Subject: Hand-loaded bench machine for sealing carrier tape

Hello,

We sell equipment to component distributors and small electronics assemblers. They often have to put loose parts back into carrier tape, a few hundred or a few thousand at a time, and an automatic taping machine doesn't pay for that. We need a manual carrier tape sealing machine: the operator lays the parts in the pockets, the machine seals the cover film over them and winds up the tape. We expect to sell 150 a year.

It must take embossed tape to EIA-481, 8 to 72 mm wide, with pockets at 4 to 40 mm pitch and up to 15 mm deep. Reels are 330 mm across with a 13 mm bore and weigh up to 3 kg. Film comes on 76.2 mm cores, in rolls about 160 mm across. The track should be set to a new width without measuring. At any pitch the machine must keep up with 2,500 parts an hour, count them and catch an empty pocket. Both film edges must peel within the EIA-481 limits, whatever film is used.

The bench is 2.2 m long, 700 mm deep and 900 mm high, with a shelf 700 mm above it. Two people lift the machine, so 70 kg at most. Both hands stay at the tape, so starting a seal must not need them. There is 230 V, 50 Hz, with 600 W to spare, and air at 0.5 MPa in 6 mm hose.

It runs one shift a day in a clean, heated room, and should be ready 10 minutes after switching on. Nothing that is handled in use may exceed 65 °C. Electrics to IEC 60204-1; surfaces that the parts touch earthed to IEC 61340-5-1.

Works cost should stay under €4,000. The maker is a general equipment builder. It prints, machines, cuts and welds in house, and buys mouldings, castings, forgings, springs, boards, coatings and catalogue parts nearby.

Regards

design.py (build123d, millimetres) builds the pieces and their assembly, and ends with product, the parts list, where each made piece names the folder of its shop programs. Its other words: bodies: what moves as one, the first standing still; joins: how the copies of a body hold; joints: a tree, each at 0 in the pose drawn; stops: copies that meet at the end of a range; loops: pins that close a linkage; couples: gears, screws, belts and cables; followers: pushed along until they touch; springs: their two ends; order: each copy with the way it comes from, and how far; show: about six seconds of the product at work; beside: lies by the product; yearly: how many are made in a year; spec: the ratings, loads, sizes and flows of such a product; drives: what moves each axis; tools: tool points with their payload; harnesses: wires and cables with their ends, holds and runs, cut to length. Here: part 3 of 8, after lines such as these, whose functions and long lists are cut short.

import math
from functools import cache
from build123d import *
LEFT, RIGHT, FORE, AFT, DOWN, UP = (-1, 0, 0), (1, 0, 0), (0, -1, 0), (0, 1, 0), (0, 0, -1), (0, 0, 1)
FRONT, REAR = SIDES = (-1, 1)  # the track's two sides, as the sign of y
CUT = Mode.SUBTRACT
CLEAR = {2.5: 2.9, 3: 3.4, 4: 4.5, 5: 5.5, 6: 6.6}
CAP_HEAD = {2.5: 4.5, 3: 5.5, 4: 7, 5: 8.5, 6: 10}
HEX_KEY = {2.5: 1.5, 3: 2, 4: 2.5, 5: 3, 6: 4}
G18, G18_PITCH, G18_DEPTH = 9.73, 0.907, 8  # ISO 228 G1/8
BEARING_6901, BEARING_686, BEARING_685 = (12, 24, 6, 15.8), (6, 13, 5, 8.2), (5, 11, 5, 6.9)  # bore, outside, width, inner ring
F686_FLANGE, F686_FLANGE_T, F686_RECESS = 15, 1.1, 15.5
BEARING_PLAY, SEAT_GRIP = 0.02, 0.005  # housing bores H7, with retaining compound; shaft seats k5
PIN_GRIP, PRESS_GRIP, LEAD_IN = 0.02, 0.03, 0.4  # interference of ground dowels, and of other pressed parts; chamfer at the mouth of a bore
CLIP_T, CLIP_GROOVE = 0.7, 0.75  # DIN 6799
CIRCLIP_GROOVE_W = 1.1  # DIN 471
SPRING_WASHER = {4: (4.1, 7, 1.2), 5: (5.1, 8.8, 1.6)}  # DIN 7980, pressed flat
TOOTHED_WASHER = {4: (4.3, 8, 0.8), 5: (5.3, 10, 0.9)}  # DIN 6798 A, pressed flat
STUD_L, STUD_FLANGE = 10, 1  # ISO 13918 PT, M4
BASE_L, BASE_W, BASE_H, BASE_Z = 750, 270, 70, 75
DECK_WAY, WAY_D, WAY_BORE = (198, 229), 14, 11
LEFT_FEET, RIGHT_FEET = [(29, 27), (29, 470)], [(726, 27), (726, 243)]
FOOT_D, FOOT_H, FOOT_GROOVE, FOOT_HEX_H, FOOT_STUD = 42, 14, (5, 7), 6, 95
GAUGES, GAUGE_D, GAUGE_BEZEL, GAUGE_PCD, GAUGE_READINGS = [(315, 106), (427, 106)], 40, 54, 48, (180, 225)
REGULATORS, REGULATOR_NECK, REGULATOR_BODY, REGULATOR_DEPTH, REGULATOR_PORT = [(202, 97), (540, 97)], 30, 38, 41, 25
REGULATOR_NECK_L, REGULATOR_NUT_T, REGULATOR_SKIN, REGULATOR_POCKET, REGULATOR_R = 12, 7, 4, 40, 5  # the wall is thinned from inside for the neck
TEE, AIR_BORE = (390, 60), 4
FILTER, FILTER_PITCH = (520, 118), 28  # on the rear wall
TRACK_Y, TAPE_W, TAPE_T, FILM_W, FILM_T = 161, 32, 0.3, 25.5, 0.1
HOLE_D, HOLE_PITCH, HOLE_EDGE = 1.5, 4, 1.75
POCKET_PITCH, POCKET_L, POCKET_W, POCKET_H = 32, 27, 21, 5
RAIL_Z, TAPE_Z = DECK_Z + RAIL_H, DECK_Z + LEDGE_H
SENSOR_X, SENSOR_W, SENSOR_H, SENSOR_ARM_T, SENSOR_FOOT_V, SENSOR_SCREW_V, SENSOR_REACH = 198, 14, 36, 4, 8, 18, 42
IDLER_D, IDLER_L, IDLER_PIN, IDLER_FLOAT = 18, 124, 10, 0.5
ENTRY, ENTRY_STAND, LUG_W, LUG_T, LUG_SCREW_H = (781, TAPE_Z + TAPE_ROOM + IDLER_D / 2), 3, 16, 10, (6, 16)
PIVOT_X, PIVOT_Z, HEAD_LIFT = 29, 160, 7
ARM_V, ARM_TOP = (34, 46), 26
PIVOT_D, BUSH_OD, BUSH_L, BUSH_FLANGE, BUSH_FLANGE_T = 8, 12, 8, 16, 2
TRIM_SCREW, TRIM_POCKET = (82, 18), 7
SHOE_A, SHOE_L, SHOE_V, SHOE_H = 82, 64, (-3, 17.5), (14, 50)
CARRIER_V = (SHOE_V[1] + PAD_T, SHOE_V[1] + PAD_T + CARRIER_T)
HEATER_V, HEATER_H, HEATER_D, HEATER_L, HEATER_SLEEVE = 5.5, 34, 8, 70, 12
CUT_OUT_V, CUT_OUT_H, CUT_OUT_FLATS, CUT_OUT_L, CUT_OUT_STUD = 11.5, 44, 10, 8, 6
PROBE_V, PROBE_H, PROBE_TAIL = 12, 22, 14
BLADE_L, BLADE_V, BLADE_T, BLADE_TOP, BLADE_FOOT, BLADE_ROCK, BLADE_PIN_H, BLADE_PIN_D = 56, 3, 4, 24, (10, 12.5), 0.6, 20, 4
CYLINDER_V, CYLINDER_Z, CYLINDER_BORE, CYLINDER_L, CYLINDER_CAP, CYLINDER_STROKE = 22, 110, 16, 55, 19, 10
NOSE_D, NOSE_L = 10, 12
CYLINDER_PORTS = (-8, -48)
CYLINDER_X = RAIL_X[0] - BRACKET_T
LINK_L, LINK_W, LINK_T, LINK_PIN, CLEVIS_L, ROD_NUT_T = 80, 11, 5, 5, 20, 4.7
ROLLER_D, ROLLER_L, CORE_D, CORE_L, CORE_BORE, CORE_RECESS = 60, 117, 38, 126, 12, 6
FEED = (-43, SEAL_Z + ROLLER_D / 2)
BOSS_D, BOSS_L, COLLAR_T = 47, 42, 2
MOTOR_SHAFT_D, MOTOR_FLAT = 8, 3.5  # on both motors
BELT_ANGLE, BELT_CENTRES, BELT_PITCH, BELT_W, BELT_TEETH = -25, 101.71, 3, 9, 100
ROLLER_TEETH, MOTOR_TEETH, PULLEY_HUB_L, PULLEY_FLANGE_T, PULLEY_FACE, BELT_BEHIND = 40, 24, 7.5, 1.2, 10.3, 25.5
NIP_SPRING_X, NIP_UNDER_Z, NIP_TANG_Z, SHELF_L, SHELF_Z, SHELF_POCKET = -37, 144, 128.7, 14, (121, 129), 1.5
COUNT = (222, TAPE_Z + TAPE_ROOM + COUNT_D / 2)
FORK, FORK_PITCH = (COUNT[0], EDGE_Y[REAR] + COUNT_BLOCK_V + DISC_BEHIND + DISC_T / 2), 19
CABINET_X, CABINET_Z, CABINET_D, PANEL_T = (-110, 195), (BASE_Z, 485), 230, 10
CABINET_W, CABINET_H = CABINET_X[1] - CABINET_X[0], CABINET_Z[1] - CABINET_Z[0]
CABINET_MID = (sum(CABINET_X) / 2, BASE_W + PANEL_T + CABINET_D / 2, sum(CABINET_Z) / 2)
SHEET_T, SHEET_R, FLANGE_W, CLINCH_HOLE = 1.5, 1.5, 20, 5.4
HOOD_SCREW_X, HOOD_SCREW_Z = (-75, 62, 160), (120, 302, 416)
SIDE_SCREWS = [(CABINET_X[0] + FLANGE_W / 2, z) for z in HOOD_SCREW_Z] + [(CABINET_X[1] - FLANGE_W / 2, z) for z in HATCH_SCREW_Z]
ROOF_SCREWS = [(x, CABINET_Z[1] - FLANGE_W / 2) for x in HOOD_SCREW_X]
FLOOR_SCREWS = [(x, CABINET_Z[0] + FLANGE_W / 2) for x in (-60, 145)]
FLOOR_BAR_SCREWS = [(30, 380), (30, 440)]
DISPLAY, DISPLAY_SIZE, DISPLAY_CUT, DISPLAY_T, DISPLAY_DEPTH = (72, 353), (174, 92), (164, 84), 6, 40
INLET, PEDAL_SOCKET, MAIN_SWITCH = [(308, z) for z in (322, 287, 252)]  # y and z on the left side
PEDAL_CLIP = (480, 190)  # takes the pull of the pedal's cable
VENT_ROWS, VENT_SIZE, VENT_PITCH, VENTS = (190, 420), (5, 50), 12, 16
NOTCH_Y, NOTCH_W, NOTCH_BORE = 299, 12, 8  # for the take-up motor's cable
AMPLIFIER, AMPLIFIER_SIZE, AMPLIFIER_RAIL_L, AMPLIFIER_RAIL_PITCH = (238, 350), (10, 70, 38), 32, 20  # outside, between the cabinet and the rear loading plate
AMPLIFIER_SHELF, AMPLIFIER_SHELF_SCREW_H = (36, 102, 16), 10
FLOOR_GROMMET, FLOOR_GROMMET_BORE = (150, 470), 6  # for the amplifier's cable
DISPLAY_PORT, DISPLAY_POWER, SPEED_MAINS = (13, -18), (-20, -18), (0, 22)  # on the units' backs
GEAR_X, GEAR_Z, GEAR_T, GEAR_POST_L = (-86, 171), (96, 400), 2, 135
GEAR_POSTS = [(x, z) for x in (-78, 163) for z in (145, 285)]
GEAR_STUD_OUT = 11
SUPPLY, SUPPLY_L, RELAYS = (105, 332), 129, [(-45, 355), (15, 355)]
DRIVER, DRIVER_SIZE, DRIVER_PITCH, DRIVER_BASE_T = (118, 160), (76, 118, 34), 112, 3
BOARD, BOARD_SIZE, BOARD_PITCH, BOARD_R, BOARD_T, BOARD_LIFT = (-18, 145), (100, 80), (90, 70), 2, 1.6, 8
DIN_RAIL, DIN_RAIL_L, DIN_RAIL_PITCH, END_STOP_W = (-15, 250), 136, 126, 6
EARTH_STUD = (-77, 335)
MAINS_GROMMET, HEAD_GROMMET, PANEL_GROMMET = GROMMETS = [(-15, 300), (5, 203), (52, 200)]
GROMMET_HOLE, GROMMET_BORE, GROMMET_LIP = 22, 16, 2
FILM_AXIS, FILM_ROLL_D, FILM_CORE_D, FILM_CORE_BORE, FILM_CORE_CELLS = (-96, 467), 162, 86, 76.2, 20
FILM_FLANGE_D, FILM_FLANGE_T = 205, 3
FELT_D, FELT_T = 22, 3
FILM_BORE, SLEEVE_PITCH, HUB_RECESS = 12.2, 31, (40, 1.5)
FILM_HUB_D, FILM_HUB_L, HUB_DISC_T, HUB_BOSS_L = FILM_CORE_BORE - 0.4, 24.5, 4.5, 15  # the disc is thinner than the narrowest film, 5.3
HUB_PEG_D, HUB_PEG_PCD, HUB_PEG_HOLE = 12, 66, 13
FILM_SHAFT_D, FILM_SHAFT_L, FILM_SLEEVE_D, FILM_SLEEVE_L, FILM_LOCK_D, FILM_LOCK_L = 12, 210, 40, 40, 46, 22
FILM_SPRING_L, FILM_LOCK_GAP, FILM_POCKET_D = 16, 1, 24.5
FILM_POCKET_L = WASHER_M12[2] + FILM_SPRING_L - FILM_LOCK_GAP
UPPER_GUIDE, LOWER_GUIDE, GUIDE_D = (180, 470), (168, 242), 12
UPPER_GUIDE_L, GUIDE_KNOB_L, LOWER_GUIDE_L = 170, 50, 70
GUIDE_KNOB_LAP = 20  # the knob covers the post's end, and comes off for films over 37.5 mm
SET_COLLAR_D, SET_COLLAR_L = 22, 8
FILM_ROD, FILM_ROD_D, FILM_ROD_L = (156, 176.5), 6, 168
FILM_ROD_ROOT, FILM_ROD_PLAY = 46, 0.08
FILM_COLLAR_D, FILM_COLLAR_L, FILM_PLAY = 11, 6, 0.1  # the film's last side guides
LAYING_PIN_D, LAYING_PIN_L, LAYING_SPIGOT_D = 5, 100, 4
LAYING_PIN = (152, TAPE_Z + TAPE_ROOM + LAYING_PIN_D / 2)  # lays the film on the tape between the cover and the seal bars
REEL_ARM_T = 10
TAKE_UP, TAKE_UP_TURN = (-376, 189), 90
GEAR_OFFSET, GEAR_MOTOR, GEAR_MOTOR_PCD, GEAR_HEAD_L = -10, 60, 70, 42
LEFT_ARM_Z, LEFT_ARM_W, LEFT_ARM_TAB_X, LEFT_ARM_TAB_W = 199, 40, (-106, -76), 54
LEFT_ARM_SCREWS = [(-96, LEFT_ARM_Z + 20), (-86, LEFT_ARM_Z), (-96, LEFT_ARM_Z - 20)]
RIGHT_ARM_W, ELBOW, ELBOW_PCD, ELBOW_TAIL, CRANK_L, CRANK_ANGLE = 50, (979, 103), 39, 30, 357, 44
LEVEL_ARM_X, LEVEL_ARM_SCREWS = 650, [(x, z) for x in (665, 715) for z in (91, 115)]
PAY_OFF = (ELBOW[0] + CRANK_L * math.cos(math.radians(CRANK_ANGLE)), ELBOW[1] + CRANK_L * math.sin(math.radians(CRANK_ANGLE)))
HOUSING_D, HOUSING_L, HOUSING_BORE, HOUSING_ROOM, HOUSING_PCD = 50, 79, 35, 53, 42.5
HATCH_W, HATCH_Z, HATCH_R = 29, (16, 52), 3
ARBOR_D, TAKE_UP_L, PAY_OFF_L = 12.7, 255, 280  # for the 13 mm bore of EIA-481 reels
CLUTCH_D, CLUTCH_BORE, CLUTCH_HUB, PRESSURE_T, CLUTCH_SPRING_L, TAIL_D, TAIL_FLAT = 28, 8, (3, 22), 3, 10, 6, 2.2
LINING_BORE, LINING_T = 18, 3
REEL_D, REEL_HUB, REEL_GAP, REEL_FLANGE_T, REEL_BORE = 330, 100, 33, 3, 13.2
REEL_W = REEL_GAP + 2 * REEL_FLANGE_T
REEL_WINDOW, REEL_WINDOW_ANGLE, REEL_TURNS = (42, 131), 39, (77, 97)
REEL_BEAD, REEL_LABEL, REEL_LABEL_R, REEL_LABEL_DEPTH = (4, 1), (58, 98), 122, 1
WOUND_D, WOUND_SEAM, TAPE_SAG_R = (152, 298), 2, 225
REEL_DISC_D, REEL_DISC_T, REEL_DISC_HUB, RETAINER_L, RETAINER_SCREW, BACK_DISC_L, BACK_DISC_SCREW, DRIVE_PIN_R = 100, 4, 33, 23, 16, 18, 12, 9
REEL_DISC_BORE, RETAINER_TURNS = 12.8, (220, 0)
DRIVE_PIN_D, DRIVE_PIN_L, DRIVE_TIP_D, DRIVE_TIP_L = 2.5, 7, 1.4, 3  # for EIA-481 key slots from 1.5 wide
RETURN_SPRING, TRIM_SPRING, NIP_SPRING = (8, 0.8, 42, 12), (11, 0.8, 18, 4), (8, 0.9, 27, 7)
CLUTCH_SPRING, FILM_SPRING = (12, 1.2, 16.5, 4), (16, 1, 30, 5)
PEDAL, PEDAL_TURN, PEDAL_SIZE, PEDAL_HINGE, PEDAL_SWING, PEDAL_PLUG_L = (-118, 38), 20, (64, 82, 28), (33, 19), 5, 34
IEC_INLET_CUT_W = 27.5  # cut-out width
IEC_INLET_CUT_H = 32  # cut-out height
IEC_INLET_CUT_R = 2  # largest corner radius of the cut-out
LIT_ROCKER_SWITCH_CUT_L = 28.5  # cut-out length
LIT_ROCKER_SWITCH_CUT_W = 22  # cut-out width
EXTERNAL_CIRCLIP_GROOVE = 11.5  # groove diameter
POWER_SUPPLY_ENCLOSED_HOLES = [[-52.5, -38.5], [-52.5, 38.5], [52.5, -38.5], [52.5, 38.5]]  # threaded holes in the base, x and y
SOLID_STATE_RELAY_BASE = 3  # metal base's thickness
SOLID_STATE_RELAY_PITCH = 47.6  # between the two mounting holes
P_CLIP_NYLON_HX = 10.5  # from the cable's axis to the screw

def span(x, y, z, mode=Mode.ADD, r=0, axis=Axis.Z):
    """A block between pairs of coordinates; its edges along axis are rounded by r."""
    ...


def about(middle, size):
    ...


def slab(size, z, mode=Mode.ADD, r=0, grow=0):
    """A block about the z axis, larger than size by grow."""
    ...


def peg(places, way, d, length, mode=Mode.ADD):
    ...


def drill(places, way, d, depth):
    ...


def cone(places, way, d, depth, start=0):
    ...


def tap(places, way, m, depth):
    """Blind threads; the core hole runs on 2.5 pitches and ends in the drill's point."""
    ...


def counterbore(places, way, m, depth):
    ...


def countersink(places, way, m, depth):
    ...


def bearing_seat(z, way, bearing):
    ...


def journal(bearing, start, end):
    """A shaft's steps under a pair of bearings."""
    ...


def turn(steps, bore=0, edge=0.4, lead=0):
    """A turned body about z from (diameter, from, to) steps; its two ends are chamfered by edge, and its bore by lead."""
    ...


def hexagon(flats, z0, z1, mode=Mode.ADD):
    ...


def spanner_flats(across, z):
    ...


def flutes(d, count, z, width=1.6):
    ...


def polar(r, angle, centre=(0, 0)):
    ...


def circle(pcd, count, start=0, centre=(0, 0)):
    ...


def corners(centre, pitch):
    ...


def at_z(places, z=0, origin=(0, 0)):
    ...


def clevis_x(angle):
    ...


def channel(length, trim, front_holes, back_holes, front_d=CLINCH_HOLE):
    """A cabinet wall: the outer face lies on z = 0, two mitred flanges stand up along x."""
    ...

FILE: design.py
def make_hood_left_side():
    holes = [CABINET_MID[2] - z for z in HOOD_SCREW_Z]  # x runs down
    inlet, socket, switch, clip = [(CABINET_MID[2] - z, y - CABINET_MID[1], 0) for y, z in (INLET, PEDAL_SOCKET, MAIN_SWITCH, (PEDAL_CLIP[0] - P_CLIP_NYLON_HX, PEDAL_CLIP[1]))]
    with BuildPart() as side:
        add(channel(CABINET_H - 2 * SHEET_T, 2, holes, holes))
        span(about(CABINET_MID[2] - LEFT_ARM_Z, LEFT_ARM_TAB_W + 2), (-CABINET_D / 2, REEL_ARM_T + 1 - CABINET_D / 2), (0, FLANGE_W), CUT)  # the take-up arm passes here
        span(about(CABINET_MID[2] - LEFT_ARM_Z, NOTCH_W), (-CABINET_D / 2, NOTCH_Y + NOTCH_W / 2 - CABINET_MID[1]), (0, SHEET_T), CUT, NOTCH_W / 2 - 0.5)  # and its motor's cable
        with Locations(inlet):
            slab((IEC_INLET_CUT_W, IEC_INLET_CUT_H), (0, SHEET_T), CUT, IEC_INLET_CUT_R)  # IEC 60320 C14
        with Locations(switch):
            slab((LIT_ROCKER_SWITCH_CUT_L, LIT_ROCKER_SWITCH_CUT_W), (0, SHEET_T), CUT)
        drill([socket], UP, 16.2, SHEET_T)  # GX16
        drill([clip], UP, CLINCH_HOLE, SHEET_T)
    return side.part


def make_hood_roof():
    holes = [CABINET_MID[0] - x for x in HOOD_SCREW_X]
    return channel(CABINET_W, 2 + SHEET_T, holes, holes)


def amplifier_screws():
    return [(x, AMPLIFIER[1]) for x in about(AMPLIFIER[0], AMPLIFIER_RAIL_PITCH)]


def make_amplifier_shelf():
    width, length, height = AMPLIFIER_SHELF
    with BuildPart() as shelf:
        with BuildSketch(Plane.YZ) as section:
            Polygon((0, 0), (length, 0), (length, SHEET_T), (SHEET_T, SHEET_T), (SHEET_T, height), (0, height), align=None)
            fillet(section.vertices().sort_by_distance((SHEET_T, SHEET_T, 0))[0], SHEET_R)
            fillet(section.vertices().sort_by_distance((0, 0, 0))[0], SHEET_R + SHEET_T)
        extrude(amount=width / 2, both=True)
        drill([(x, 0, AMPLIFIER_SHELF_SCREW_H) for x in about(0, AMPLIFIER_RAIL_PITCH)], AFT, CLEAR[4], SHEET_T)
        drill(at_z(amplifier_screws(), 0, (AMPLIFIER[0], BASE_W)), UP, CLINCH_HOLE, SHEET_T)
    return shelf.part


def make_cabinet_floor():
    holes = [x - CABINET_MID[0] for x, _ in FLOOR_SCREWS]
    with BuildPart() as floor:
        add(channel(CABINET_W, 2 + SHEET_T, holes, holes, CLEAR[4]))
        drill(at_z(FLOOR_BAR_SCREWS, 0, CABINET_MID), UP, CLEAR[4], SHEET_T)
        drill(at_z(LEFT_FEET[1:], 0, CABINET_MID), UP, 12, SHEET_T)
        drill(at_z([FLOOR_GROMMET], 0, CABINET_MID), UP, NOTCH_W, SHEET_T)
    return floor.part


def make_cabinet_back():
    with BuildPart() as back:
        with BuildSketch():
            with Locations((CABINET_MID[0], CABINET_MID[2])):
                RectangleRounded(CABINET_W, CABINET_H, 2)
            with Locations(*SIDE_SCREWS, *ROOF_SCREWS, *FLOOR_SCREWS):
                Circle(CLEAR[4] / 2, mode=CUT)
            with Locations(*[(CABINET_MID[0], z) for z in VENT_ROWS]):
                with GridLocations(VENT_PITCH, 0, VENTS, 1):
                    SlotOverall(VENT_SIZE[1], VENT_SIZE[0], rotation=90, mode=CUT)
        extrude(amount=-SHEET_T)
    return back.part


def supply_screws():
    return [(SUPPLY[0] + y, SUPPLY[1] + x) for x, y in POWER_SUPPLY_ENCLOSED_HOLES]


def gear_screws():
    """Relays, stepper driver and terminal rail: place and thickness under each head."""
    relays = [((x, z), SOLID_STATE_RELAY_BASE) for x, mid in RELAYS for z in about(mid, SOLID_STATE_RELAY_PITCH)]
    return relays + [((DRIVER[0], z), DRIVER_BASE_T) for z in about(DRIVER[1], DRIVER_PITCH)] + [((x, DIN_RAIL[1]), 1) for x in about(DIN_RAIL[0], DIN_RAIL_PITCH)]


def make_gear_plate():
    with BuildPart() as plate:
        span(GEAR_X, GEAR_Z, (0, GEAR_T), r=4)
        drill(at_z(GEAR_POSTS + [EARTH_STUD]), UP, CLEAR[4], GEAR_T)
        drill(at_z(supply_screws()), UP, CLEAR[3], GEAR_T)
        drill(at_z([p for p, _ in gear_screws()]), UP, CLINCH_HOLE, GEAR_T)
        drill(at_z(corners(BOARD, BOARD_PITCH)), UP, 4.2, GEAR_T)
        drill(at_z(GROMMETS), UP, GROMMET_HOLE, GEAR_T)
    return plate.part


@cache
def make_gear_post():
    with BuildPart() as post:
        turn([(12, 0, GEAR_POST_L)])
        tap([(0, 0, 0)], UP, 4, GEAR_STUD_OUT + 2)
        spanner_flats(10, (GEAR_POST_L - 20, GEAR_POST_L - 10))
        tap([(0, 0, GEAR_POST_L)], DOWN, 4, 8)
    return post.part


def make_control_board():
    with BuildPart() as board:
        with BuildSketch():
            RectangleRounded(*BOARD_SIZE, BOARD_R)
            with GridLocations(*BOARD_PITCH, 2, 2):
                Circle(1.6, mode=CUT)
        extrude(amount=BOARD_T)
    return board.part


# Film holder and guides

def make_film_shaft():
    with BuildPart() as shaft:
        turn([(8, -10, -2), (6.2, -2, 0), (18, 0, 30), (FILM_SHAFT_D - 0.05, 30, FILM_SHAFT_L)], edge=0.8)
        spanner_flats(15, (10, 22))
    return shaft.part


def hub_pegs():
    return circle(HUB_PEG_PCD, 3)


def sleeve_screws():
    return circle(SLEEVE_PITCH, 2)


def make_film_hub():
    """Disc and pegs centre a 3 inch core. The outer flange slides on over the pegs, so the flanges close on a core of any width."""
    with BuildPart() as hub:
        turn([(FELT_D, -HUB_BOSS_L, 0), (FILM_HUB_D, 0, FILM_HUB_L)], FILM_BORE, 1, LEAD_IN)
        with BuildSketch(Plane.XY.offset(HUB_DISC_T)):
            Circle(FILM_CORE_BORE / 2)
            with Locations(*hub_pegs()):
                Circle(HUB_PEG_D / 2, mode=CUT)
        extrude(amount=FILM_HUB_L, mode=CUT)
        drill([(0, 0, HUB_DISC_T)], DOWN, *HUB_RECESS)  # room for the outer flange's screws
        tap(at_z(hub_pegs()), UP, 3, 9)
    return hub.part


def make_film_sleeve():
    """The spring in its pocket clamps the core between the flanges, and presses the hub on the fixed collar's felt, with 8 N."""
    with BuildPart() as sleeve:
        turn([(FILM_SLEEVE_D, 0, FILM_SLEEVE_L)], FILM_BORE, 1, LEAD_IN)
        tap(at_z(sleeve_screws()), UP, 3, 9)
        drill([(0, 0, FILM_SLEEVE_L)], DOWN, FILM_POCKET_D, FILM_POCKET_L)
    return sleeve.part


def film_flange(bore, screws):
    with BuildPart() as flange:
        turn([(FILM_FLANGE_D, 0, FILM_FLANGE_T)], bore + 0.5, 0)
        drill(at_z(screws), UP, CLEAR[3], FILM_FLANGE_T)
    return flange.part


def make_film_flange():
    return film_flange(FELT_D, hub_pegs())


def make_outer_film_flange():
    """For the widest film it is turned round, with its sleeve inside the core."""
    with BuildPart() as flange:
        add(film_flange(FILM_SHAFT_D, sleeve_screws()))
        drill(at_z(hub_pegs()), UP, HUB_PEG_HOLE, FILM_FLANGE_T)
    return flange.part


def make_film_lock():
    with BuildPart() as collar:
        turn([(FILM_LOCK_D, 0, FILM_LOCK_L)], FILM_SHAFT_D, 2, LEAD_IN)
        drill([(0, 0, FILM_LOCK_L / 2)], RIGHT, 5, FILM_LOCK_D / 2)
    return collar.part


@cache
def make_set_collar():
    with BuildPart() as collar:
        turn([(SET_COLLAR_D, 0, SET_COLLAR_L)], GUIDE_D, 0.8, LEAD_IN)
        drill([(0, 0, SET_COLLAR_L / 2)], RIGHT, 4, SET_COLLAR_D / 2)
    return collar.part


def make_upper_guide_post():
    with BuildPart() as post:
        turn([(8, -10, -2), (6.2, -2, 0), (GUIDE_D - 0.05, 0, UPPER_GUIDE_L), (6.2, UPPER_GUIDE_L, UPPER_GUIDE_L + 2), (8, UPPER_GUIDE_L + 2, UPPER_GUIDE_L + 18)], edge=0.8)
        spanner_flats(10, (8, 18))
    return post.part


def make_guide_knob():
    with BuildPart() as knob:
        turn([(IDLER_D - 2, 0, GUIDE_KNOB_L - 20), (IDLER_D, GUIDE_KNOB_L - 20, GUIDE_KNOB_L)], edge=1)
        drill([(0, 0, 0)], UP, FILM_BORE, GUIDE_KNOB_LAP)
        tap([(0, 0, GUIDE_KNOB_LAP)], UP, 8, 20)
    return knob.part


def make_film_rod():
    with BuildPart() as rod:
        turn([(8, -10, -2), (6.2, -2, 0), (GUIDE_D, 0, FILM_ROD_ROOT), (FILM_ROD_D - FILM_ROD_PLAY, FILM_ROD_ROOT, FILM_ROD_L)], edge=0.6)
        spanner_flats(10, (8, 18))
    return rod.part


@cache
def make_film_collar():
    with BuildPart() as collar:
        turn([(FILM_COLLAR_D, 0, FILM_COLLAR_L)], FILM_ROD_D)
        drill([(0, 0, FILM_COLLAR_L / 2)], RIGHT, 3, FILM_COLLAR_D / 2)
    return collar.part


# Reel arms and spindles

def gear_motor_screws():
    return circle(GEAR_MOTOR_PCD, 4, 45, (0, GEAR_OFFSET))


def make_take_up_arm():
    tab, rise, half = [x - TAKE_UP[0] for x in LEFT_ARM_TAB_X], LEFT_ARM_Z - TAKE_UP[1], GEAR_MOTOR / 2 + 1
    low, high = about(rise, LEFT_ARM_W)
    with BuildPart() as arm:
        with BuildSketch() as outline:
            Polygon((-half, high), (-half, GEAR_OFFSET - half), (half, GEAR_OFFSET - half), (half, low), (tab[0], low), (tab[0], high), align=None)
            with Locations((sum(tab) / 2, rise)):
                Rectangle(tab[1] - tab[0], LEFT_ARM_TAB_W)
            fillet(outline.vertices(), 2.5)
        extrude(amount=-REEL_ARM_T)
        drill([(0, 0, 0)], DOWN, CLUTCH_D + 1, REEL_ARM_T)
        drill(at_z(gear_motor_screws()), DOWN, 4, REEL_ARM_T)
        drill(at_z(LEFT_ARM_SCREWS, 0, TAKE_UP), DOWN, 5, REEL_ARM_T)
        countersink(at_z(circle(HOUSING_PCD, 3, TAKE_UP_TURN), -REEL_ARM_T), UP, 4, REEL_ARM_T)
    return arm.part


def make_level_arm():
    half, start = RIGHT_ARM_W / 2, LEVEL_ARM_X - ELBOW[0]
    with BuildPart() as arm:
        with BuildSketch() as outline:
            Polygon((start, -half), (9, -half), (9 + half, 0), (9, half), (start, half), align=None)
            fillet(outline.vertices(), 2)
        extrude(amount=-REEL_ARM_T)
        drill(at_z(LEVEL_ARM_SCREWS, 0, ELBOW), DOWN, CLEAR[6], REEL_ARM_T)
        counterbore(at_z(circle(ELBOW_PCD, 4)), DOWN, 4, REEL_ARM_T)
    return arm.part


def make_cranked_arm():
    with BuildPart() as arm:
        span((-ELBOW_TAIL, CRANK_L + HOUSING_D / 2 + 5), about(0, RIGHT_ARM_W), (-REEL_ARM_T, 0), r=2)
        drill(at_z(circle(ELBOW_PCD, 4, -CRANK_ANGLE)), DOWN, 4, REEL_ARM_T)
        countersink(at_z(circle(HOUSING_PCD, 3, 0, (CRANK_L, 0)), -REEL_ARM_T), UP, 4, REEL_ARM_T)
    return arm.part


@cache
def make_spindle_housing():
    with BuildPart() as housing:
        turn([(HOUSING_D, 0, HOUSING_L)], BEARING_6901[1] - 3, 0.8)
        drill([(0, 0, 0)], UP, HOUSING_BORE, HOUSING_ROOM)
        bearing_seat(HOUSING_ROOM, UP, BEARING_6901)
        bearing_seat(HOUSING_L, DOWN, BEARING_6901)
        span((-HOUSING_D, 0), about(0, HATCH_W), HATCH_Z, CUT, HATCH_R, Axis.X)  # a spanner reaches the nut through this
        tap(at_z(circle(HOUSING_PCD, 3)), UP, 4, 12)
    return housing.part


def spindle(face, length):
    """face: where its lining rubs."""
    thread, clip, collar = face + LINING_T + PRESSURE_T + 5, HOUSING_ROOM, HOUSING_L + COLLAR_T
    with BuildPart() as shaft:
        turn([(TAIL_D, face + 1, thread), (8, thread, clip - 4.5), (6.2, clip - 4.5, clip - 2.5), (BEARING_6901[0] + SEAT_GRIP, clip - 2.5, clip - CIRCLIP_GROOVE_W),
              (EXTERNAL_CIRCLIP_GROOVE, clip - CIRCLIP_GROOVE_W, clip), *journal(BEARING_6901, clip, HOUSING_L), (15.5, HOUSING_L, collar), (ARBOR_D, collar, length)], edge=0.8)
        span((TAIL_FLAT, TAIL_D), about(0, TAIL_D), (face, thread), CUT)
    return shaft.part


def make_take_up_spindle():
    return spindle(CLUTCH_HUB[1], TAKE_UP_L)


def make_supply_spindle():
    return spindle(0, PAY_OFF_L)


def make_clutch_hub():
    with BuildPart() as hub:
        turn([(20, CLUTCH_HUB[0], CLUTCH_HUB[1] - 5), (CLUTCH_D, CLUTCH_HUB[1] - 5, CLUTCH_HUB[1])], CLUTCH_BORE, lead=LEAD_IN)
        drill([(0, 0, CLUTCH_HUB[0] + 8)], RIGHT, 4, 10)
    return hub.part


@cache
def make_pressure_plate():
    with BuildPart() as plate:
        with BuildSketch():
            Circle(CLUTCH_D / 2)
            Circle(TAIL_D / 2 + 0.1, mode=CUT)
            with Locations((TAIL_FLAT + 0.1, 0)):
                Rectangle(2, TAIL_D, align=(Align.MIN, Align.CENTER))
        extrude(amount=PRESSURE_T)
    return plate.part


@cache
def make_clutch_lining():
    with BuildPart() as lining:
        turn([(CLUTCH_D, 0, LINING_T)], LINING_BORE, 0)
    return lining.part


def make_felt_washer():
    with BuildPart() as washer:
        turn([(FELT_D, 0, FELT_T)], FILM_SHAFT_D + 0.5, 0)
    return washer.part


def reel_disc(length, screw):
    with BuildPart() as disc:
        turn([(REEL_DISC_D, 0, REEL_DISC_T), (REEL_DISC_HUB, REEL_DISC_T, length)], REEL_DISC_BORE, 1, LEAD_IN)
        drill([(0, 0, screw)], RIGHT, 5, REEL_DISC_HUB / 2)
    return disc.part


@cache
def make_reel_retainer():
    return reel_disc(RETAINER_L, RETAINER_SCREW)


@cache
def make_reel_back_disc():
    with BuildPart() as disc:
        add(reel_disc(BACK_DISC_L, BACK_DISC_SCREW))
        drill([(DRIVE_PIN_R, 0, 0)], UP, DRIVE_PIN_D, DRIVE_PIN_L)
        cone([(DRIVE_PIN_R, 0, 0)], UP, DRIVE_PIN_D, 0.3 * DRIVE_PIN_D, DRIVE_PIN_L)
    return disc.part


@cache
def make_drive_pin():
    with BuildPart() as pin:
        turn([(DRIVE_PIN_D + 0.08, -DRIVE_PIN_L, 0), (DRIVE_TIP_D, 0, DRIVE_TIP_L)], edge=0.3)
    return pin.part


# Reels and tapes

@cache
def make_reel():
    apex, rim = REEL_WINDOW
    with BuildSketch() as window:
        Polygon((apex, 0), polar(rim, -REEL_WINDOW_ANGLE, (apex, 0)), polar(rim, REEL_WINDOW_ANGLE, (apex, 0)), align=None)
        Circle(rim, mode=Mode.INTERSECT)
        Circle(REEL_HUB / 2 + 1, mode=CUT)
        fillet([v for v in window.vertices() if abs(v.Y) > apex], 7)
    bead = offset(window.sketch, REEL_BEAD[0])
    with BuildPart() as reel:
        turn([(REEL_D, 0, REEL_FLANGE_T), (REEL_HUB, REEL_FLANGE_T, REEL_W - REEL_FLANGE_T), (REEL_D, REEL_W - REEL_FLANGE_T, REEL_W)], REEL_BORE, 1)
        with BuildSketch(Plane.XY.offset(-REEL_BEAD[1]), Plane.XY.offset(REEL_W)):  # a bead stiffens each window
            with PolarLocations(0, 3):
                add(bead)
            Circle(REEL_HUB / 2 + 2, mode=CUT)
        extrude(amount=REEL_BEAD[1])
        with PolarLocations(REEL_LABEL_R, 1, 60):
            slab(REEL_LABEL, (REEL_W - REEL_LABEL_DEPTH, REEL_W), CUT, 2)  # field for a label
        with BuildSketch(Plane.XY.offset(REEL_W / 2)):
            with PolarLocations(0, 3):
                add(window.sketch)
                Rectangle(11, 2.2, align=(Align.MIN, Align.CENTER))  # drive slots
        extrude(amount=REEL_W, both=True, mode=CUT)
    return reel.part


def make_roll(bore, d, width):
    with BuildPart() as roll:
        turn([(d, 0, width)], bore, 0)
    return roll.part

def make_tape_roll(d):
    layer = POCKET_H + 2 * TAPE_T
    with BuildPart() as roll:
        add(make_roll(REEL_HUB, d, TAPE_W))
        for k in range(1, int((d - REEL_HUB) / 2 / layer) + 1):  # the seams between its turns
            for z in (0, TAPE_W - WOUND_SEAM):
                add(Pos(0, 0, z) * make_ring(d - 2 * k * layer, d - 2 * (k * layer - WOUND_SEAM), WOUND_SEAM), mode=CUT)
    return roll.part


def make_film_core():
    with BuildPart() as core:
        turn([(FILM_CORE_D, 0, FILM_W)], FILM_CORE_BORE, 0)
        with PolarLocations((FILM_CORE_D + FILM_CORE_BORE) / 4, FILM_CORE_CELLS):
            slab((2, 9), (0, FILM_W), CUT)  # between the ribs of its double wall
    return core.part


def strand(wheels, lift):
    """The lines and arcs of a strip that runs round wheels (x, z, radius; plus if anticlockwise), lift to the right of its way."""
    runs = []
    for (x0, z0, r0), (x1, z1, r1) in zip(wheels, wheels[1:]):
        out = math.degrees(math.atan2(z1 - z0, x1 - x0) - math.asin((r1 - r0) / math.hypot(x1 - x0, z1 - z0))) - 90
        runs.append((Vector(polar(r0 + lift, out, (x0, z0))), Vector(polar(r1 + lift, out, (x1, z1)))))
    edges = [Edge.make_line(*runs[0])]
    for (a, b), (c, d) in zip(runs, runs[1:]):
        edges += [Edge.make_tangent_arc(b, b - a, c), Edge.make_line(c, d)]
    return edges


def strip(wheels, low, high, width):
    under, over = strand(wheels, low), strand(wheels, high)
    rim = Wire([*under, *over, Edge.make_line(under[0] @ 0, over[0] @ 0), Edge.make_line(under[-1] @ 1, over[-1] @ 1)])
    return Pos(0, 0, -width / 2) * Solid.extrude(Face(rim), (0, 0, width))


def make_carrier_tape():
    """The length between the two reels; x and y are the machine's x and z."""
    wheels = [(*PAY_OFF, WOUND_D[1] / 2), (ENTRY[0], TAPE_Z + TAPE_SAG_R, -TAPE_SAG_R), (*FEED, TAPE_Z - FEED[1]), (*TAKE_UP, WOUND_D[0] / 2)]
    edges = strand(wheels, 0)
    way, first = Wire(edges), (edges[0].length + edges[1].length + ENTRY[0] - SENSOR_X) % POCKET_PITCH  # one pocket stands under the sensor
    steps = [(first + k * POCKET_PITCH) / way.length for k in range(2, int((way.length - first) / POCKET_PITCH) - 1)]
    pockets = [Plane(way @ t, x_dir=way % t, z_dir=UP).location for t in steps]
    holes = range(int((FEED[0] - COUNT[0]) / HOLE_PITCH) + 1, int((ENTRY[0] - COUNT[0]) / HOLE_PITCH))  # along the track only
    with BuildPart() as tape:
        add(strip(wheels, 0, TAPE_T, TAPE_W))
        for wall, top, mode in ((TAPE_T, TAPE_T / 2, Mode.ADD), (0, 1, CUT)):
            cell = Solid.make_box(POCKET_L + 2 * wall, 20, TAPE_W, Plane((-POCKET_L / 2 - wall, -10, -TAPE_W / 2)))
            trough = strip(wheels, -POCKET_H - wall, top, POCKET_W + 2 * wall)
            add([solid for place in pockets for solid in (trough & (place * cell)).solids()], mode=mode)
        drill([(COUNT[0] + k * HOLE_PITCH, TAPE_Z, s * (TAPE_W / 2 - HOLE_EDGE)) for k in holes for s in SIDES], AFT, HOLE_D, TAPE_T)
    return tape.part


def make_cover_film():
    """The length from the roll to the take-up reel; from the laying pin it runs straight to the end of the last seal."""
    sealed = PIVOT_X + SHOE_A + BLADE_L / 2 - POCKET_PITCH
    wheels = [(*FILM_AXIS, FILM_ROLL_D / 2), (*UPPER_GUIDE, -GUIDE_D / 2 - FILM_T), (*LOWER_GUIDE, -IDLER_D / 2 - FILM_T), (*FILM_ROD, -FILM_ROD_D / 2 - FILM_T),
              (*LAYING_PIN, -LAYING_PIN_D / 2 - FILM_T), (sealed, FEED[1], -ROLLER_D / 2 - FILM_T), (*FEED, -ROLLER_D / 2 - FILM_T), (*TAKE_UP, WOUND_D[0] / 2 + TAPE_T)]
    with BuildPart() as film:
        add(strip(wheels, 0, FILM_T, FILM_W))
    return film.part


# Standard parts

@cache
def make_screw(name):
    kind, size = name.split()
    m, length = map(float, size[1:].split("x"))
    with BuildPart() as screw:
        peg([(0, 0, 0)], DOWN, m, length)
        chamfer(screw.edges().sort_by(Axis.Z)[0], 0.1 * m)
        top = {"ISO4762": m, "ISO7380": 0.55 * m}.get(kind, 0)
        if kind == "ISO4762":
            peg([(0, 0, 0)], UP, CAP_HEAD[m], top)
            chamfer(screw.edges().sort_by(Axis.Z)[-1], 0.1 * m)
        elif kind == "ISO7380":
            peg([(0, 0, 0)], UP, 1.9 * m, top)
            fillet(screw.edges().sort_by(Axis.Z)[-1], 0.48 * m)
        elif kind == "ISO10642":
            Cone(m / 2, 1.12 * m, 0.62 * m, align=(Align.CENTER, Align.CENTER, Align.MAX))
        hexagon({"ISO4762": 0.8 * m, "ISO4026": m / 2}.get(kind, HEX_KEY[m]), top - 0.45 * m, top, CUT)
    return screw.part


@cache
def make_nut(m, flats, height, collar=0):
    with BuildPart() as nut:
        hexagon(flats, 0, height)
        if collar:
            peg([(0, 0, height)], UP, flats - 1.5, collar)
        drill([(0, 0, 0)], UP, m, height + collar)
    return nut.part


@cache
def make_ring(bore, d, length, edge=0, lead=0):
    with BuildPart() as ring:
        turn([(d, 0, length)], bore, edge, lead)
    return ring.part


@cache
def make_spring_washer(m):
    bore, d, t = SPRING_WASHER[m]
    with BuildPart() as washer:
        turn([(d, 0, t)], bore, 0)
        span((0, d), about(0, 0.3), (0, t), CUT)
    return washer.part


@cache
def make_toothed_washer(m):
    bore, d, t = TOOTHED_WASHER[m]
    with BuildPart() as washer:
        turn([(d, 0, t)], bore, 0)
        with PolarLocations(d / 2, 11):
            slab((d / 4, 0.3), (0, t), CUT)
    return washer.part


def coil(spring, length):
    """A coil spring's envelope at its fitted length."""
    return make_ring(spring[0] - 2 * spring[1], spring[0], length)


def rod_nut_x():
    return clevis_x(HEAD_LIFT) - CLEVIS_L - ROD_NUT_T


def make_return_spring():
    return coil(RETURN_SPRING, rod_nut_x() - CYLINDER_X - NOSE_L)


def make_trim_spring():
    return coil(TRIM_SPRING, ARM_V[0] + TRIM_POCKET - CARRIER_V[1])


def make_nip_spring():
    return coil(NIP_SPRING, NIP_UNDER_Z - SHELF_Z[1] + SHELF_POCKET)


def make_clutch_spring():
    return coil(CLUTCH_SPRING, CLUTCH_SPRING_L)


def make_film_spring():
    return coil(FILM_SPRING, FILM_SPRING_L)


def make_inner_ring(size):
    return make_ring(size[0], size[3], size[2], lead=0.3)


def make_outer_ring(size):
    return make_ring(size[3] + 0.6, size[1], size[2], 0.3)


@cache
def make_flanged_ring():
    _, outside, width, inner = BEARING_686
    with BuildPart() as ring:
        turn([(outside, -width, -F686_FLANGE_T), (F686_FLANGE, -F686_FLANGE_T, 0)], inner + 0.1, 0.2)
    return ring.part


@cache
def make_e_clip(groove, outside):
    with BuildPart() as clip:
        with BuildSketch():
            Circle(outside / 2)
            Circle(groove / 2, mode=CUT)
            Rectangle(outside, 0.85 * groove, align=(Align.MIN, Align.CENTER), mode=CUT)
        extrude(amount=CLIP_T)
    return clip.part


@cache
def make_clinch_nut():
    with BuildPart() as nut:
        turn([(CLINCH_HOLE, -0.9, 0), (7.9, 0, 2)], 4, 0)
    return nut.part


def make_weld_stud():
    with BuildPart() as stud:
        turn([(5.5, 0, STUD_FLANGE), (4, STUD_FLANGE, STUD_L)], edge=0.2)
    return stud.part


@cache
def make_grommet(hole, bore, wall):
    rim = hole + 2 * GROMMET_LIP
    with BuildPart() as grommet:
        turn([(rim, -wall - GROMMET_LIP, -wall), (hole, -wall, 0), (rim, 0, GROMMET_LIP)], bore, 1, 1)
    return grommet.part


@cache
def make_cable_bush(wall):
    with BuildPart() as bush:
        turn([(WAY_D + 0.8, -wall - 2, -wall), (WAY_D - 0.1, -wall, 0), (WAY_D + 3, 0, 1.6)], WAY_BORE, 0.8, 0.6)
        span(about(0, 2), about(0, 2 * WAY_D), (-wall - 2, -1), CUT)
    return bush.part


@cache
def make_pivot_bush():
    with BuildPart() as bush:
        turn([(BUSH_OD + PRESS_GRIP, BUSH_FLANGE_T - BUSH_L, 0), (BUSH_FLANGE, 0, BUSH_FLANGE_T)], PIVOT_D, lead=0.3)
    return bush.part


@cache
def make_shoulder_screw(d, length, m, thread, head, head_h):
    with BuildPart() as screw:
        turn([(m, -thread, -2), (m - 1, -2, 0), (d - 0.04, 0, length), (head, length, length + head_h)])
        hexagon(d / 2, length + head_h - 2, length + head_h, CUT)
    return screw.part


@cache
def make_thumb_screw(m, length, head, head_h, neck=0):
    with BuildPart() as screw:
        turn([(m, -length, 0), *([(2 * m, 0, neck)] if neck else []), (head, neck, neck + head_h)], edge=0.12 * m)
        flutes(head, 16, (neck, neck + head_h), head / 10)
    return screw.part


@cache
def make_foot():
    with BuildPart() as foot:
        turn([(FOOT_D, 0, FOOT_GROOVE[0]), (FOOT_D - 3, *FOOT_GROOVE), (FOOT_D, FOOT_GROOVE[1], FOOT_H)], edge=2)
        hexagon(14, FOOT_H, FOOT_H + FOOT_HEX_H)
        turn([(10, FOOT_H, FOOT_STUD)], edge=0.8)
    return foot.part


# Air set

@cache
def make_cylinder_body():
    """The nose's shoulder lies on z = 0, the ports face +x."""
    with BuildPart() as body:
        turn([(CYLINDER_BORE + 1.5, -CYLINDER_L, 0), (NOSE_D, 0, NOSE_L)])
        for z in ((-CYLINDER_L, 14 - CYLINDER_L), (-16, 0)):
            span(about(0, CYLINDER_CAP), about(0, CYLINDER_CAP), z, r=4)
        drill([(0, 0, -20)], DOWN, CYLINDER_BORE, 10 + CYLINDER_STROKE)
        drill([(0, 0, -20)], UP, 5.1, 20 + NOSE_L)
        drill([(CYLINDER_CAP / 2, 0, z) for z in CYLINDER_PORTS], LEFT, 5, 5.5)
        drill([(4.5, 0, CYLINDER_PORTS[1])], UP, 2, CYLINDER_PORTS[0] - CYLINDER_PORTS[1])
    return body.part


def rod_end():
    return clevis_x(HEAD_LIFT) - CLEVIS_L + 9 - CYLINDER_X


@cache
def make_cylinder_rod():
    with BuildPart() as rod:
        turn([(CYLINDER_BORE - 0.1, -30, -20), (5, -20, rod_end())])
    return rod.part


@cache
def make_clevis():
    with BuildPart() as clevis:
        span((8 - CLEVIS_L, 6), about(0, 10), about(0, 10), r=2)
        peg([(-CLEVIS_L, 0, 0)], RIGHT, 9, 9)
        span((-10, 6), about(0, 10), about(0, LINK_T + 0.2), CUT)
        drill([(-CLEVIS_L, 0, 0)], RIGHT, 5, 10)
        drill([(0, 0, -5)], UP, LINK_PIN, 10)
    return clevis.part


@cache
def make_clevis_pin():
    with BuildPart() as pin:
        turn([(8, -6.5, -5), (LINK_PIN - 0.05, -5, 5.1), (4, 5.1, 5.1 + CLIP_GROOVE), (LINK_PIN - 0.05, 5.1 + CLIP_GROOVE, 7.2)], edge=0.3)
    return pin.part


@cache
def make_fitting(thread, length, flats, orifice):
    """A straight push-in fitting for 6 mm hose."""
    with BuildPart() as fitting:
        turn([(thread, -length, 0), (11.8, 0, 16.5), (7.9, 16.5, 17.6), (10, 17.6, 19)], orifice)
        hexagon(flats, 0, 4.5)
        drill([(0, 0, 19)], DOWN, 6.2, 17)
        drill([(0, 0, 0)], UP, orifice, 2)
    return fitting.part


@cache
def make_silencer():
    with BuildPart() as silencer:
        turn([(G18, -6, 0), (11, 0, 13), (4, 13, 19), (8, 19, 23)])
        hexagon(12, 0, 4)
    return silencer.part


def make_tee():
    with BuildPart() as tee:
        peg([(-22, 10, 7)], RIGHT, 13, 44)
        peg([(0, 10, 7)], AFT, 12, 22)
        span(about(0, 10), (-5, 8), (0, 8), r=2)
        drill([(-22, 10, 7)], RIGHT, 6.2, 44)
        drill([(0, 32, 7)], FORE, 6.2, 16)
        drill([(0, 10, 7)], AFT, 4, 22)
        drill([(0, 0, 0)], UP, 3.3, 8)
    return tee.part


@cache
def make_regulator_body():
    """The wall's front face lies on z = 0."""
    half, neck = about(0, REGULATOR_BODY), REGULATOR_NECK_L - REGULATOR_SKIN
    with BuildPart() as body:
        span(half, half, (-REGULATOR_DEPTH, -REGULATOR_SKIN), r=REGULATOR_R)
        turn([(REGULATOR_NECK, -REGULATOR_SKIN - 1, neck), (20, neck, 24)])
        for side in (-1, 1):
            drill([(side * REGULATOR_BODY / 2, 0, -REGULATOR_PORT)], (-side, 0, 0), G18, G18_DEPTH)
        drill([(0, 0, -REGULATOR_DEPTH)], UP, G18, G18_DEPTH)
        drill([(-REGULATOR_BODY / 2, 0, -REGULATOR_PORT)], RIGHT, AIR_BORE, REGULATOR_BODY)
        drill([(0, 0, -REGULATOR_PORT)], DOWN, AIR_BORE / 2, REGULATOR_DEPTH - REGULATOR_PORT)
    return body.part


@cache
def make_regulator_nut():
    with BuildPart() as nut:
        turn([(40, 0, REGULATOR_NUT_T)], REGULATOR_NECK, 1)
        flutes(40, 18, (0, REGULATOR_NUT_T))
    return nut.part


@cache
def make_regulator_knob():
    with BuildPart() as knob:
        turn([(28, 8.2, 38)], edge=2)
        drill([(0, 0, 8)], UP, 20.1, 16.1)
        flutes(28, 12, (16, 38), 3)
    return knob.part


@cache
def make_gauge_case():
    with BuildPart() as case:
        turn([(14, -32, -22), (GAUGE_D, -22, 0), (GAUGE_BEZEL, 0, 2), (42, 2, 5)], edge=0.8)
        drill([(0, 0, 5)], DOWN, 37, 5)
        drill([(0, 0, -32)], UP, 5, 6)
        drill(at_z(circle(GAUGE_PCD, 3, 90)), UP, CLEAR[2.5], 2)
    return case.part


@cache
def make_gauge_dial():
    with BuildPart() as dial:
        peg([(0, 0, 0)], UP, 37, 2)
        with Locations((0, 0, 2)):
            with PolarLocations(15, 11, -45, 270, endpoint=True):
                Box(3.5, 0.6, 0.6, mode=CUT)
        peg([(0, 0, 2)], UP, 1.5, 1)  # pointer's arbor
    return dial.part


@cache
def make_gauge_pointer():
    with BuildPart() as pointer:
        with BuildSketch(Plane.XY.offset(2)):
            Polygon((-7, -1.1), (14, -0.3), (14, 0.3), (-7, 1.1), align=None)
            Circle(2)
            Circle(0.75, mode=CUT)
        extrude(amount=0.8)
    return pointer.part


def make_filter_head():
    """The wall lies at y = 0, the ports on z = 0."""
    with BuildPart() as head:
        span(about(0, 40), (0, 40), (-14, 16), r=4)
        for side in (-1, 1):
            drill([(side * 20, 20, 0)], (-side, 0, 0), G18, G18_DEPTH)
            drill([(side * 20, 20, 0)], (-side, 0, 0), AIR_BORE, 14)
            drill([(side * 8, 20, 0)], DOWN, AIR_BORE - 0.5, 14)  # to the bowl, and back
        drill([(x, 0, 10) for x in about(0, FILTER_PITCH)], AFT, CLEAR[4], 40)
    return head.part


def make_filter_bowl():
    with BuildPart() as bowl:
        turn([(9, -72, -58), (34, -58, 0)], edge=1)
        drill([(0, 0, 0)], DOWN, 29, 54)
    return bowl.part


# Electric units

@cache
def make_heater():
    with BuildPart() as heater:
        turn([(HEATER_D, -HEATER_L, 0)])
    return heater.part


@cache
def make_thermocouple():
    with BuildPart() as probe:
        turn([(4, -8, 0), (4.5, 0, PROBE_TAIL)])
        hexagon(7, 0, 4)
    return probe.part


@cache
def make_thermal_cut_out():
    with BuildPart() as switch:
        turn([(4, -CUT_OUT_STUD, 0), (CUT_OUT_FLATS - 1, 0, CUT_OUT_L)])
        hexagon(CUT_OUT_FLATS, 0, CUT_OUT_L - 2)
    return switch.part


def make_fibre_head():
    with BuildPart() as head:
        turn([(4, 0, 16), (3, 16, 22)], edge=0.3)
    return head.part


def make_fork_sensor():
    with BuildPart() as sensor:
        span(about(0, 26), about(0, 13), (0, 3), r=2)
        span(about(0, 8), about(0, 13), (3, 21))
        span(about(0, 8), about(0, 5), (12, 21), CUT)
        drill([(x, 0, 0) for x in about(0, FORK_PITCH)], UP, CLEAR[3], 3)
    return sensor.part


def make_gear_motor():
    """The flange lies on z = 0, the output shaft on the z axis."""
    with BuildPart() as motor:
        span(about(0, GEAR_MOTOR), about(GEAR_OFFSET, GEAR_MOTOR), (-GEAR_HEAD_L, 0), r=4)
        peg([(0, GEAR_OFFSET, -GEAR_HEAD_L)], DOWN, GEAR_MOTOR - 1, 72)
        chamfer(motor.edges().sort_by(Axis.Z)[0], 3)
        peg([(0, 0, 0)], UP, 24, 3)
        drill([(0, 0, 3)], DOWN, 8.1, 15)
        drill(at_z(gear_motor_screws()), DOWN, CLEAR[4], GEAR_HEAD_L)
    return motor.part


def make_gear_motor_shaft():
    with BuildPart() as shaft:
        turn([(MOTOR_SHAFT_D - 0.02, -11.9, 30)])
        span((MOTOR_FLAT, MOTOR_SHAFT_D), about(0, MOTOR_SHAFT_D), (15, 30), CUT)
    return shaft.part


def pitch_radius(teeth):
    return teeth * BELT_PITCH / (2 * math.pi)


def make_pulley(teeth, bore, hub, screw):
    """The belt's middle lies on z = 0, the hub above it, the set screw along x."""
    tip, face = pitch_radius(teeth) - 0.38, PULLEY_FACE / 2
    side = face + PULLEY_FLANGE_T
    with BuildPart() as pulley:
        turn([(2 * tip + 4, -side, -face), (2 * tip, -face, face), (2 * tip + 4, face, side), (hub, side, side + PULLEY_HUB_L)], bore, 0.3)
        drill(at_z(circle(2 * tip - 0.5, teeth), -face), UP, 2.05, PULLEY_FACE)
        drill([(0, 0, side + PULLEY_HUB_L / 2)], RIGHT, screw, hub / 2)
    return pulley.part


def belt_line(lift):
    """The belt's pitch line, moved outward by lift; it starts behind the roller's pulley."""
    big, small = pitch_radius(ROLLER_TEETH) + lift, pitch_radius(MOTOR_TEETH) + lift
    out = math.degrees(math.acos((big - small) / BELT_CENTRES))
    a, b, c, d = polar(big, -out), polar(small, -out, (BELT_CENTRES, 0)), polar(small, out, (BELT_CENTRES, 0)), polar(big, out)
    arc = Edge.make_three_point_arc
    return Wire([arc((-big, 0), polar(big, -135), a), Edge.make_line(a, b), arc(b, (BELT_CENTRES + small, 0), c), Edge.make_line(c, d), arc(d, polar(big, 135), (-big, 0))])


def make_belt():
    line = belt_line(0)
    steps = [k / BELT_TEETH for k in range(BELT_TEETH)]
    with BuildPart() as belt:
        with BuildSketch():
            add(Face(belt_line(0.8), [belt_line(-0.38)]))
            with Locations(*[line @ t + (line % t).rotate(Axis.Z, 90) * 0.62 for t in steps]):
                Circle(0.88)
        extrude(amount=BELT_W / 2, both=True)
    return belt.part


def make_display_case():
    with BuildPart() as case:
        span(about(0, DISPLAY_SIZE[0]), about(0, DISPLAY_SIZE[1]), (0, DISPLAY_T), r=5)
        chamfer(case.edges().group_by(Axis.Z)[-1], 1.5)
        span(about(0, DISPLAY_CUT[0] - 1), about(0, DISPLAY_CUT[1] - 1), (-DISPLAY_DEPTH, 0))
        span(about(0, 60), about(0, DISPLAY_CUT[1] - 0.1), (-PANEL_T - 8, -PANEL_T - 6))  # catches for the clamp frame
        for (x, y), (width, height) in ((DISPLAY_PORT, (19, 10.5)), (DISPLAY_POWER, (9, 11.5))):  # D-sub 9 and the supply's terminal
            span(about(x, width), about(y, height), (-DISPLAY_DEPTH, 6 - DISPLAY_DEPTH), CUT, 1)
    return case.part


def make_display_foil():
    with BuildPart() as foil:
        span(about(0, DISPLAY_SIZE[0] - 10), about(0, DISPLAY_SIZE[1] - 10), (0, 0.5), r=4)
        span(about(-12, 98), about(1, 36), (0, 0.5), CUT)
        with Locations((0, -30, 0.5)):
            with GridLocations(15.7, 0, 10, 1):
                span(about(0, 10), about(0, 10), (0, 0.8), r=2)  # function keys
        peg([(65, 31, 0.5)], UP, 6, 0.8)  # run lamp
    return foil.part


def make_display_screen():
    with BuildPart() as screen:
        span(about(-12, 98), about(1, 36), (0, 0.3))
    return screen.part


def make_display_keypad():
    with BuildPart() as keypad:
        with Locations((60.5, 0, 0.5)):
            span(about(0, 39), about(0, 40), (0, 0.2), r=2)
            with GridLocations(12.5, 13, 3, 3):
                span(about(0, 10.5), about(0, 10.5), (0, 1), r=1.5)
    return keypad.part


def make_display_clamp():
    with BuildPart() as clamp:
        span(about(0, DISPLAY_CUT[0] + 8), about(0, DISPLAY_CUT[1] + 8), (-6, 0), r=2)
        span(about(0, DISPLAY_CUT[0] - 1), about(0, DISPLAY_CUT[1] - 1), (-6, 0), CUT)
    return clamp.part


@cache
def make_selector_head():
    with BuildPart() as head:
        turn([(22, -16, 0), (30, 0, 9)], edge=1)
        drill([(0, 0, 9)], DOWN, 26.2, 7)
    return head.part


@cache
def make_selector_handle():
    with BuildPart() as handle:
        peg([(0, 0, 2.1)], UP, 26, 8)
        span(about(0, 8), about(0, 27), (10, 24), r=3)
    return handle.part


@cache
def make_selector_pointer():
    with BuildPart() as pointer:
        span(about(0, 4), about(0, 25), (24, 24.6), r=1.5)
    return pointer.part


@cache
def make_selector_contacts():
    with BuildPart() as block:
        span(about(0, 30), about(0, 34), (-20, -12))
        drill([(0, 0, -12)], DOWN, 22, 4)
        span(about(0, 10), about(0, 40), (-45, -20))
        drill([(0, y, -45) for y in about(0, 30)], UP, 6.6, 2)
    return block.part


@cache
def make_small_bezel():
    """The 12 mm barrel of the lamp and of the start button."""
    with BuildPart() as bezel:
        turn([(10, -24, -14), (12, -14, 0), (15, 0, 2)])
        drill([(0, 0, 2)], DOWN, 9.1, 6)
    return bezel.part


def make_lamp_lens():
    with BuildPart() as lens:
        turn([(9.1, -4, 2), (13, 2, 7)], edge=0)
        fillet(lens.edges().sort_by(Axis.Z)[-1], 3.5)
    return lens.part


def make_start_button():
    with BuildPart() as button:
        turn([(9, -2.5, 5)], edge=0.6)
    return button.part


def make_pedal_socket():
    with BuildPart() as socket:
        turn([(16, -7.5, -2.5), (19, -2.5, 0), (16, 0, 11.5)])
        drill([(0, 0, 1)], UP, 13.2, 10.5)
        peg([(x, 0, -7.5) for x in about(0, 7.6)], DOWN, 2, 4.5)
    return socket.part


def make_pedal_plug():
    with BuildPart() as plug:
        turn([(19, 4.5, 15), (17, 15, 26), (12, 26, PEDAL_PLUG_L)])
        drill([(0, 0, 4.5)], UP, 16, 7)
        peg([(0, 0, 1)], UP, 12.9, 11)
        flutes(19, 16, (4.5, 15), 1)
    return plug.part


def make_pedal_base():
    width, length, _ = PEDAL_SIZE
    with BuildPart() as base:
        span(about(0, width - 2), about(0, length - 4), (0, 4), r=4)
        span(about(0, width - 5), (12 - length / 2, length / 2 - 2), (4, 17))
        span(about(0, width - 5), (PEDAL_HINGE[0] - 6, length / 2 - 2), (17, 23))
        peg([(-width / 2, *PEDAL_HINGE)], RIGHT, 4, width)
        peg([(x, 2 - length / 2, 0) for x in about(0, width - 20)], UP, 13, 4)  # front pads
    return base.part


def make_pedal_treadle():
    width, length, height = PEDAL_SIZE
    skirt = 4 + (length / 2 + PEDAL_HINGE[0]) * math.sin(math.radians(PEDAL_SWING)) - 0.2
    with BuildPart() as treadle:
        span(about(0, width), about(0, length), (skirt, height), r=4)
        fillet(treadle.edges().group_by(Axis.Z)[-1], 2)
        span(about(0, width - 4.6), (4 - length / 2, length / 2), (skirt, height - 2.5), CUT)
        drill([(-width / 2, *PEDAL_HINGE)], RIGHT, 4.1, width)
        with Locations((0, -18, height)):
            with GridLocations(0, 7, 1, 5):
                Box(width - 14, 2.5, 1.2)
    return treadle.part
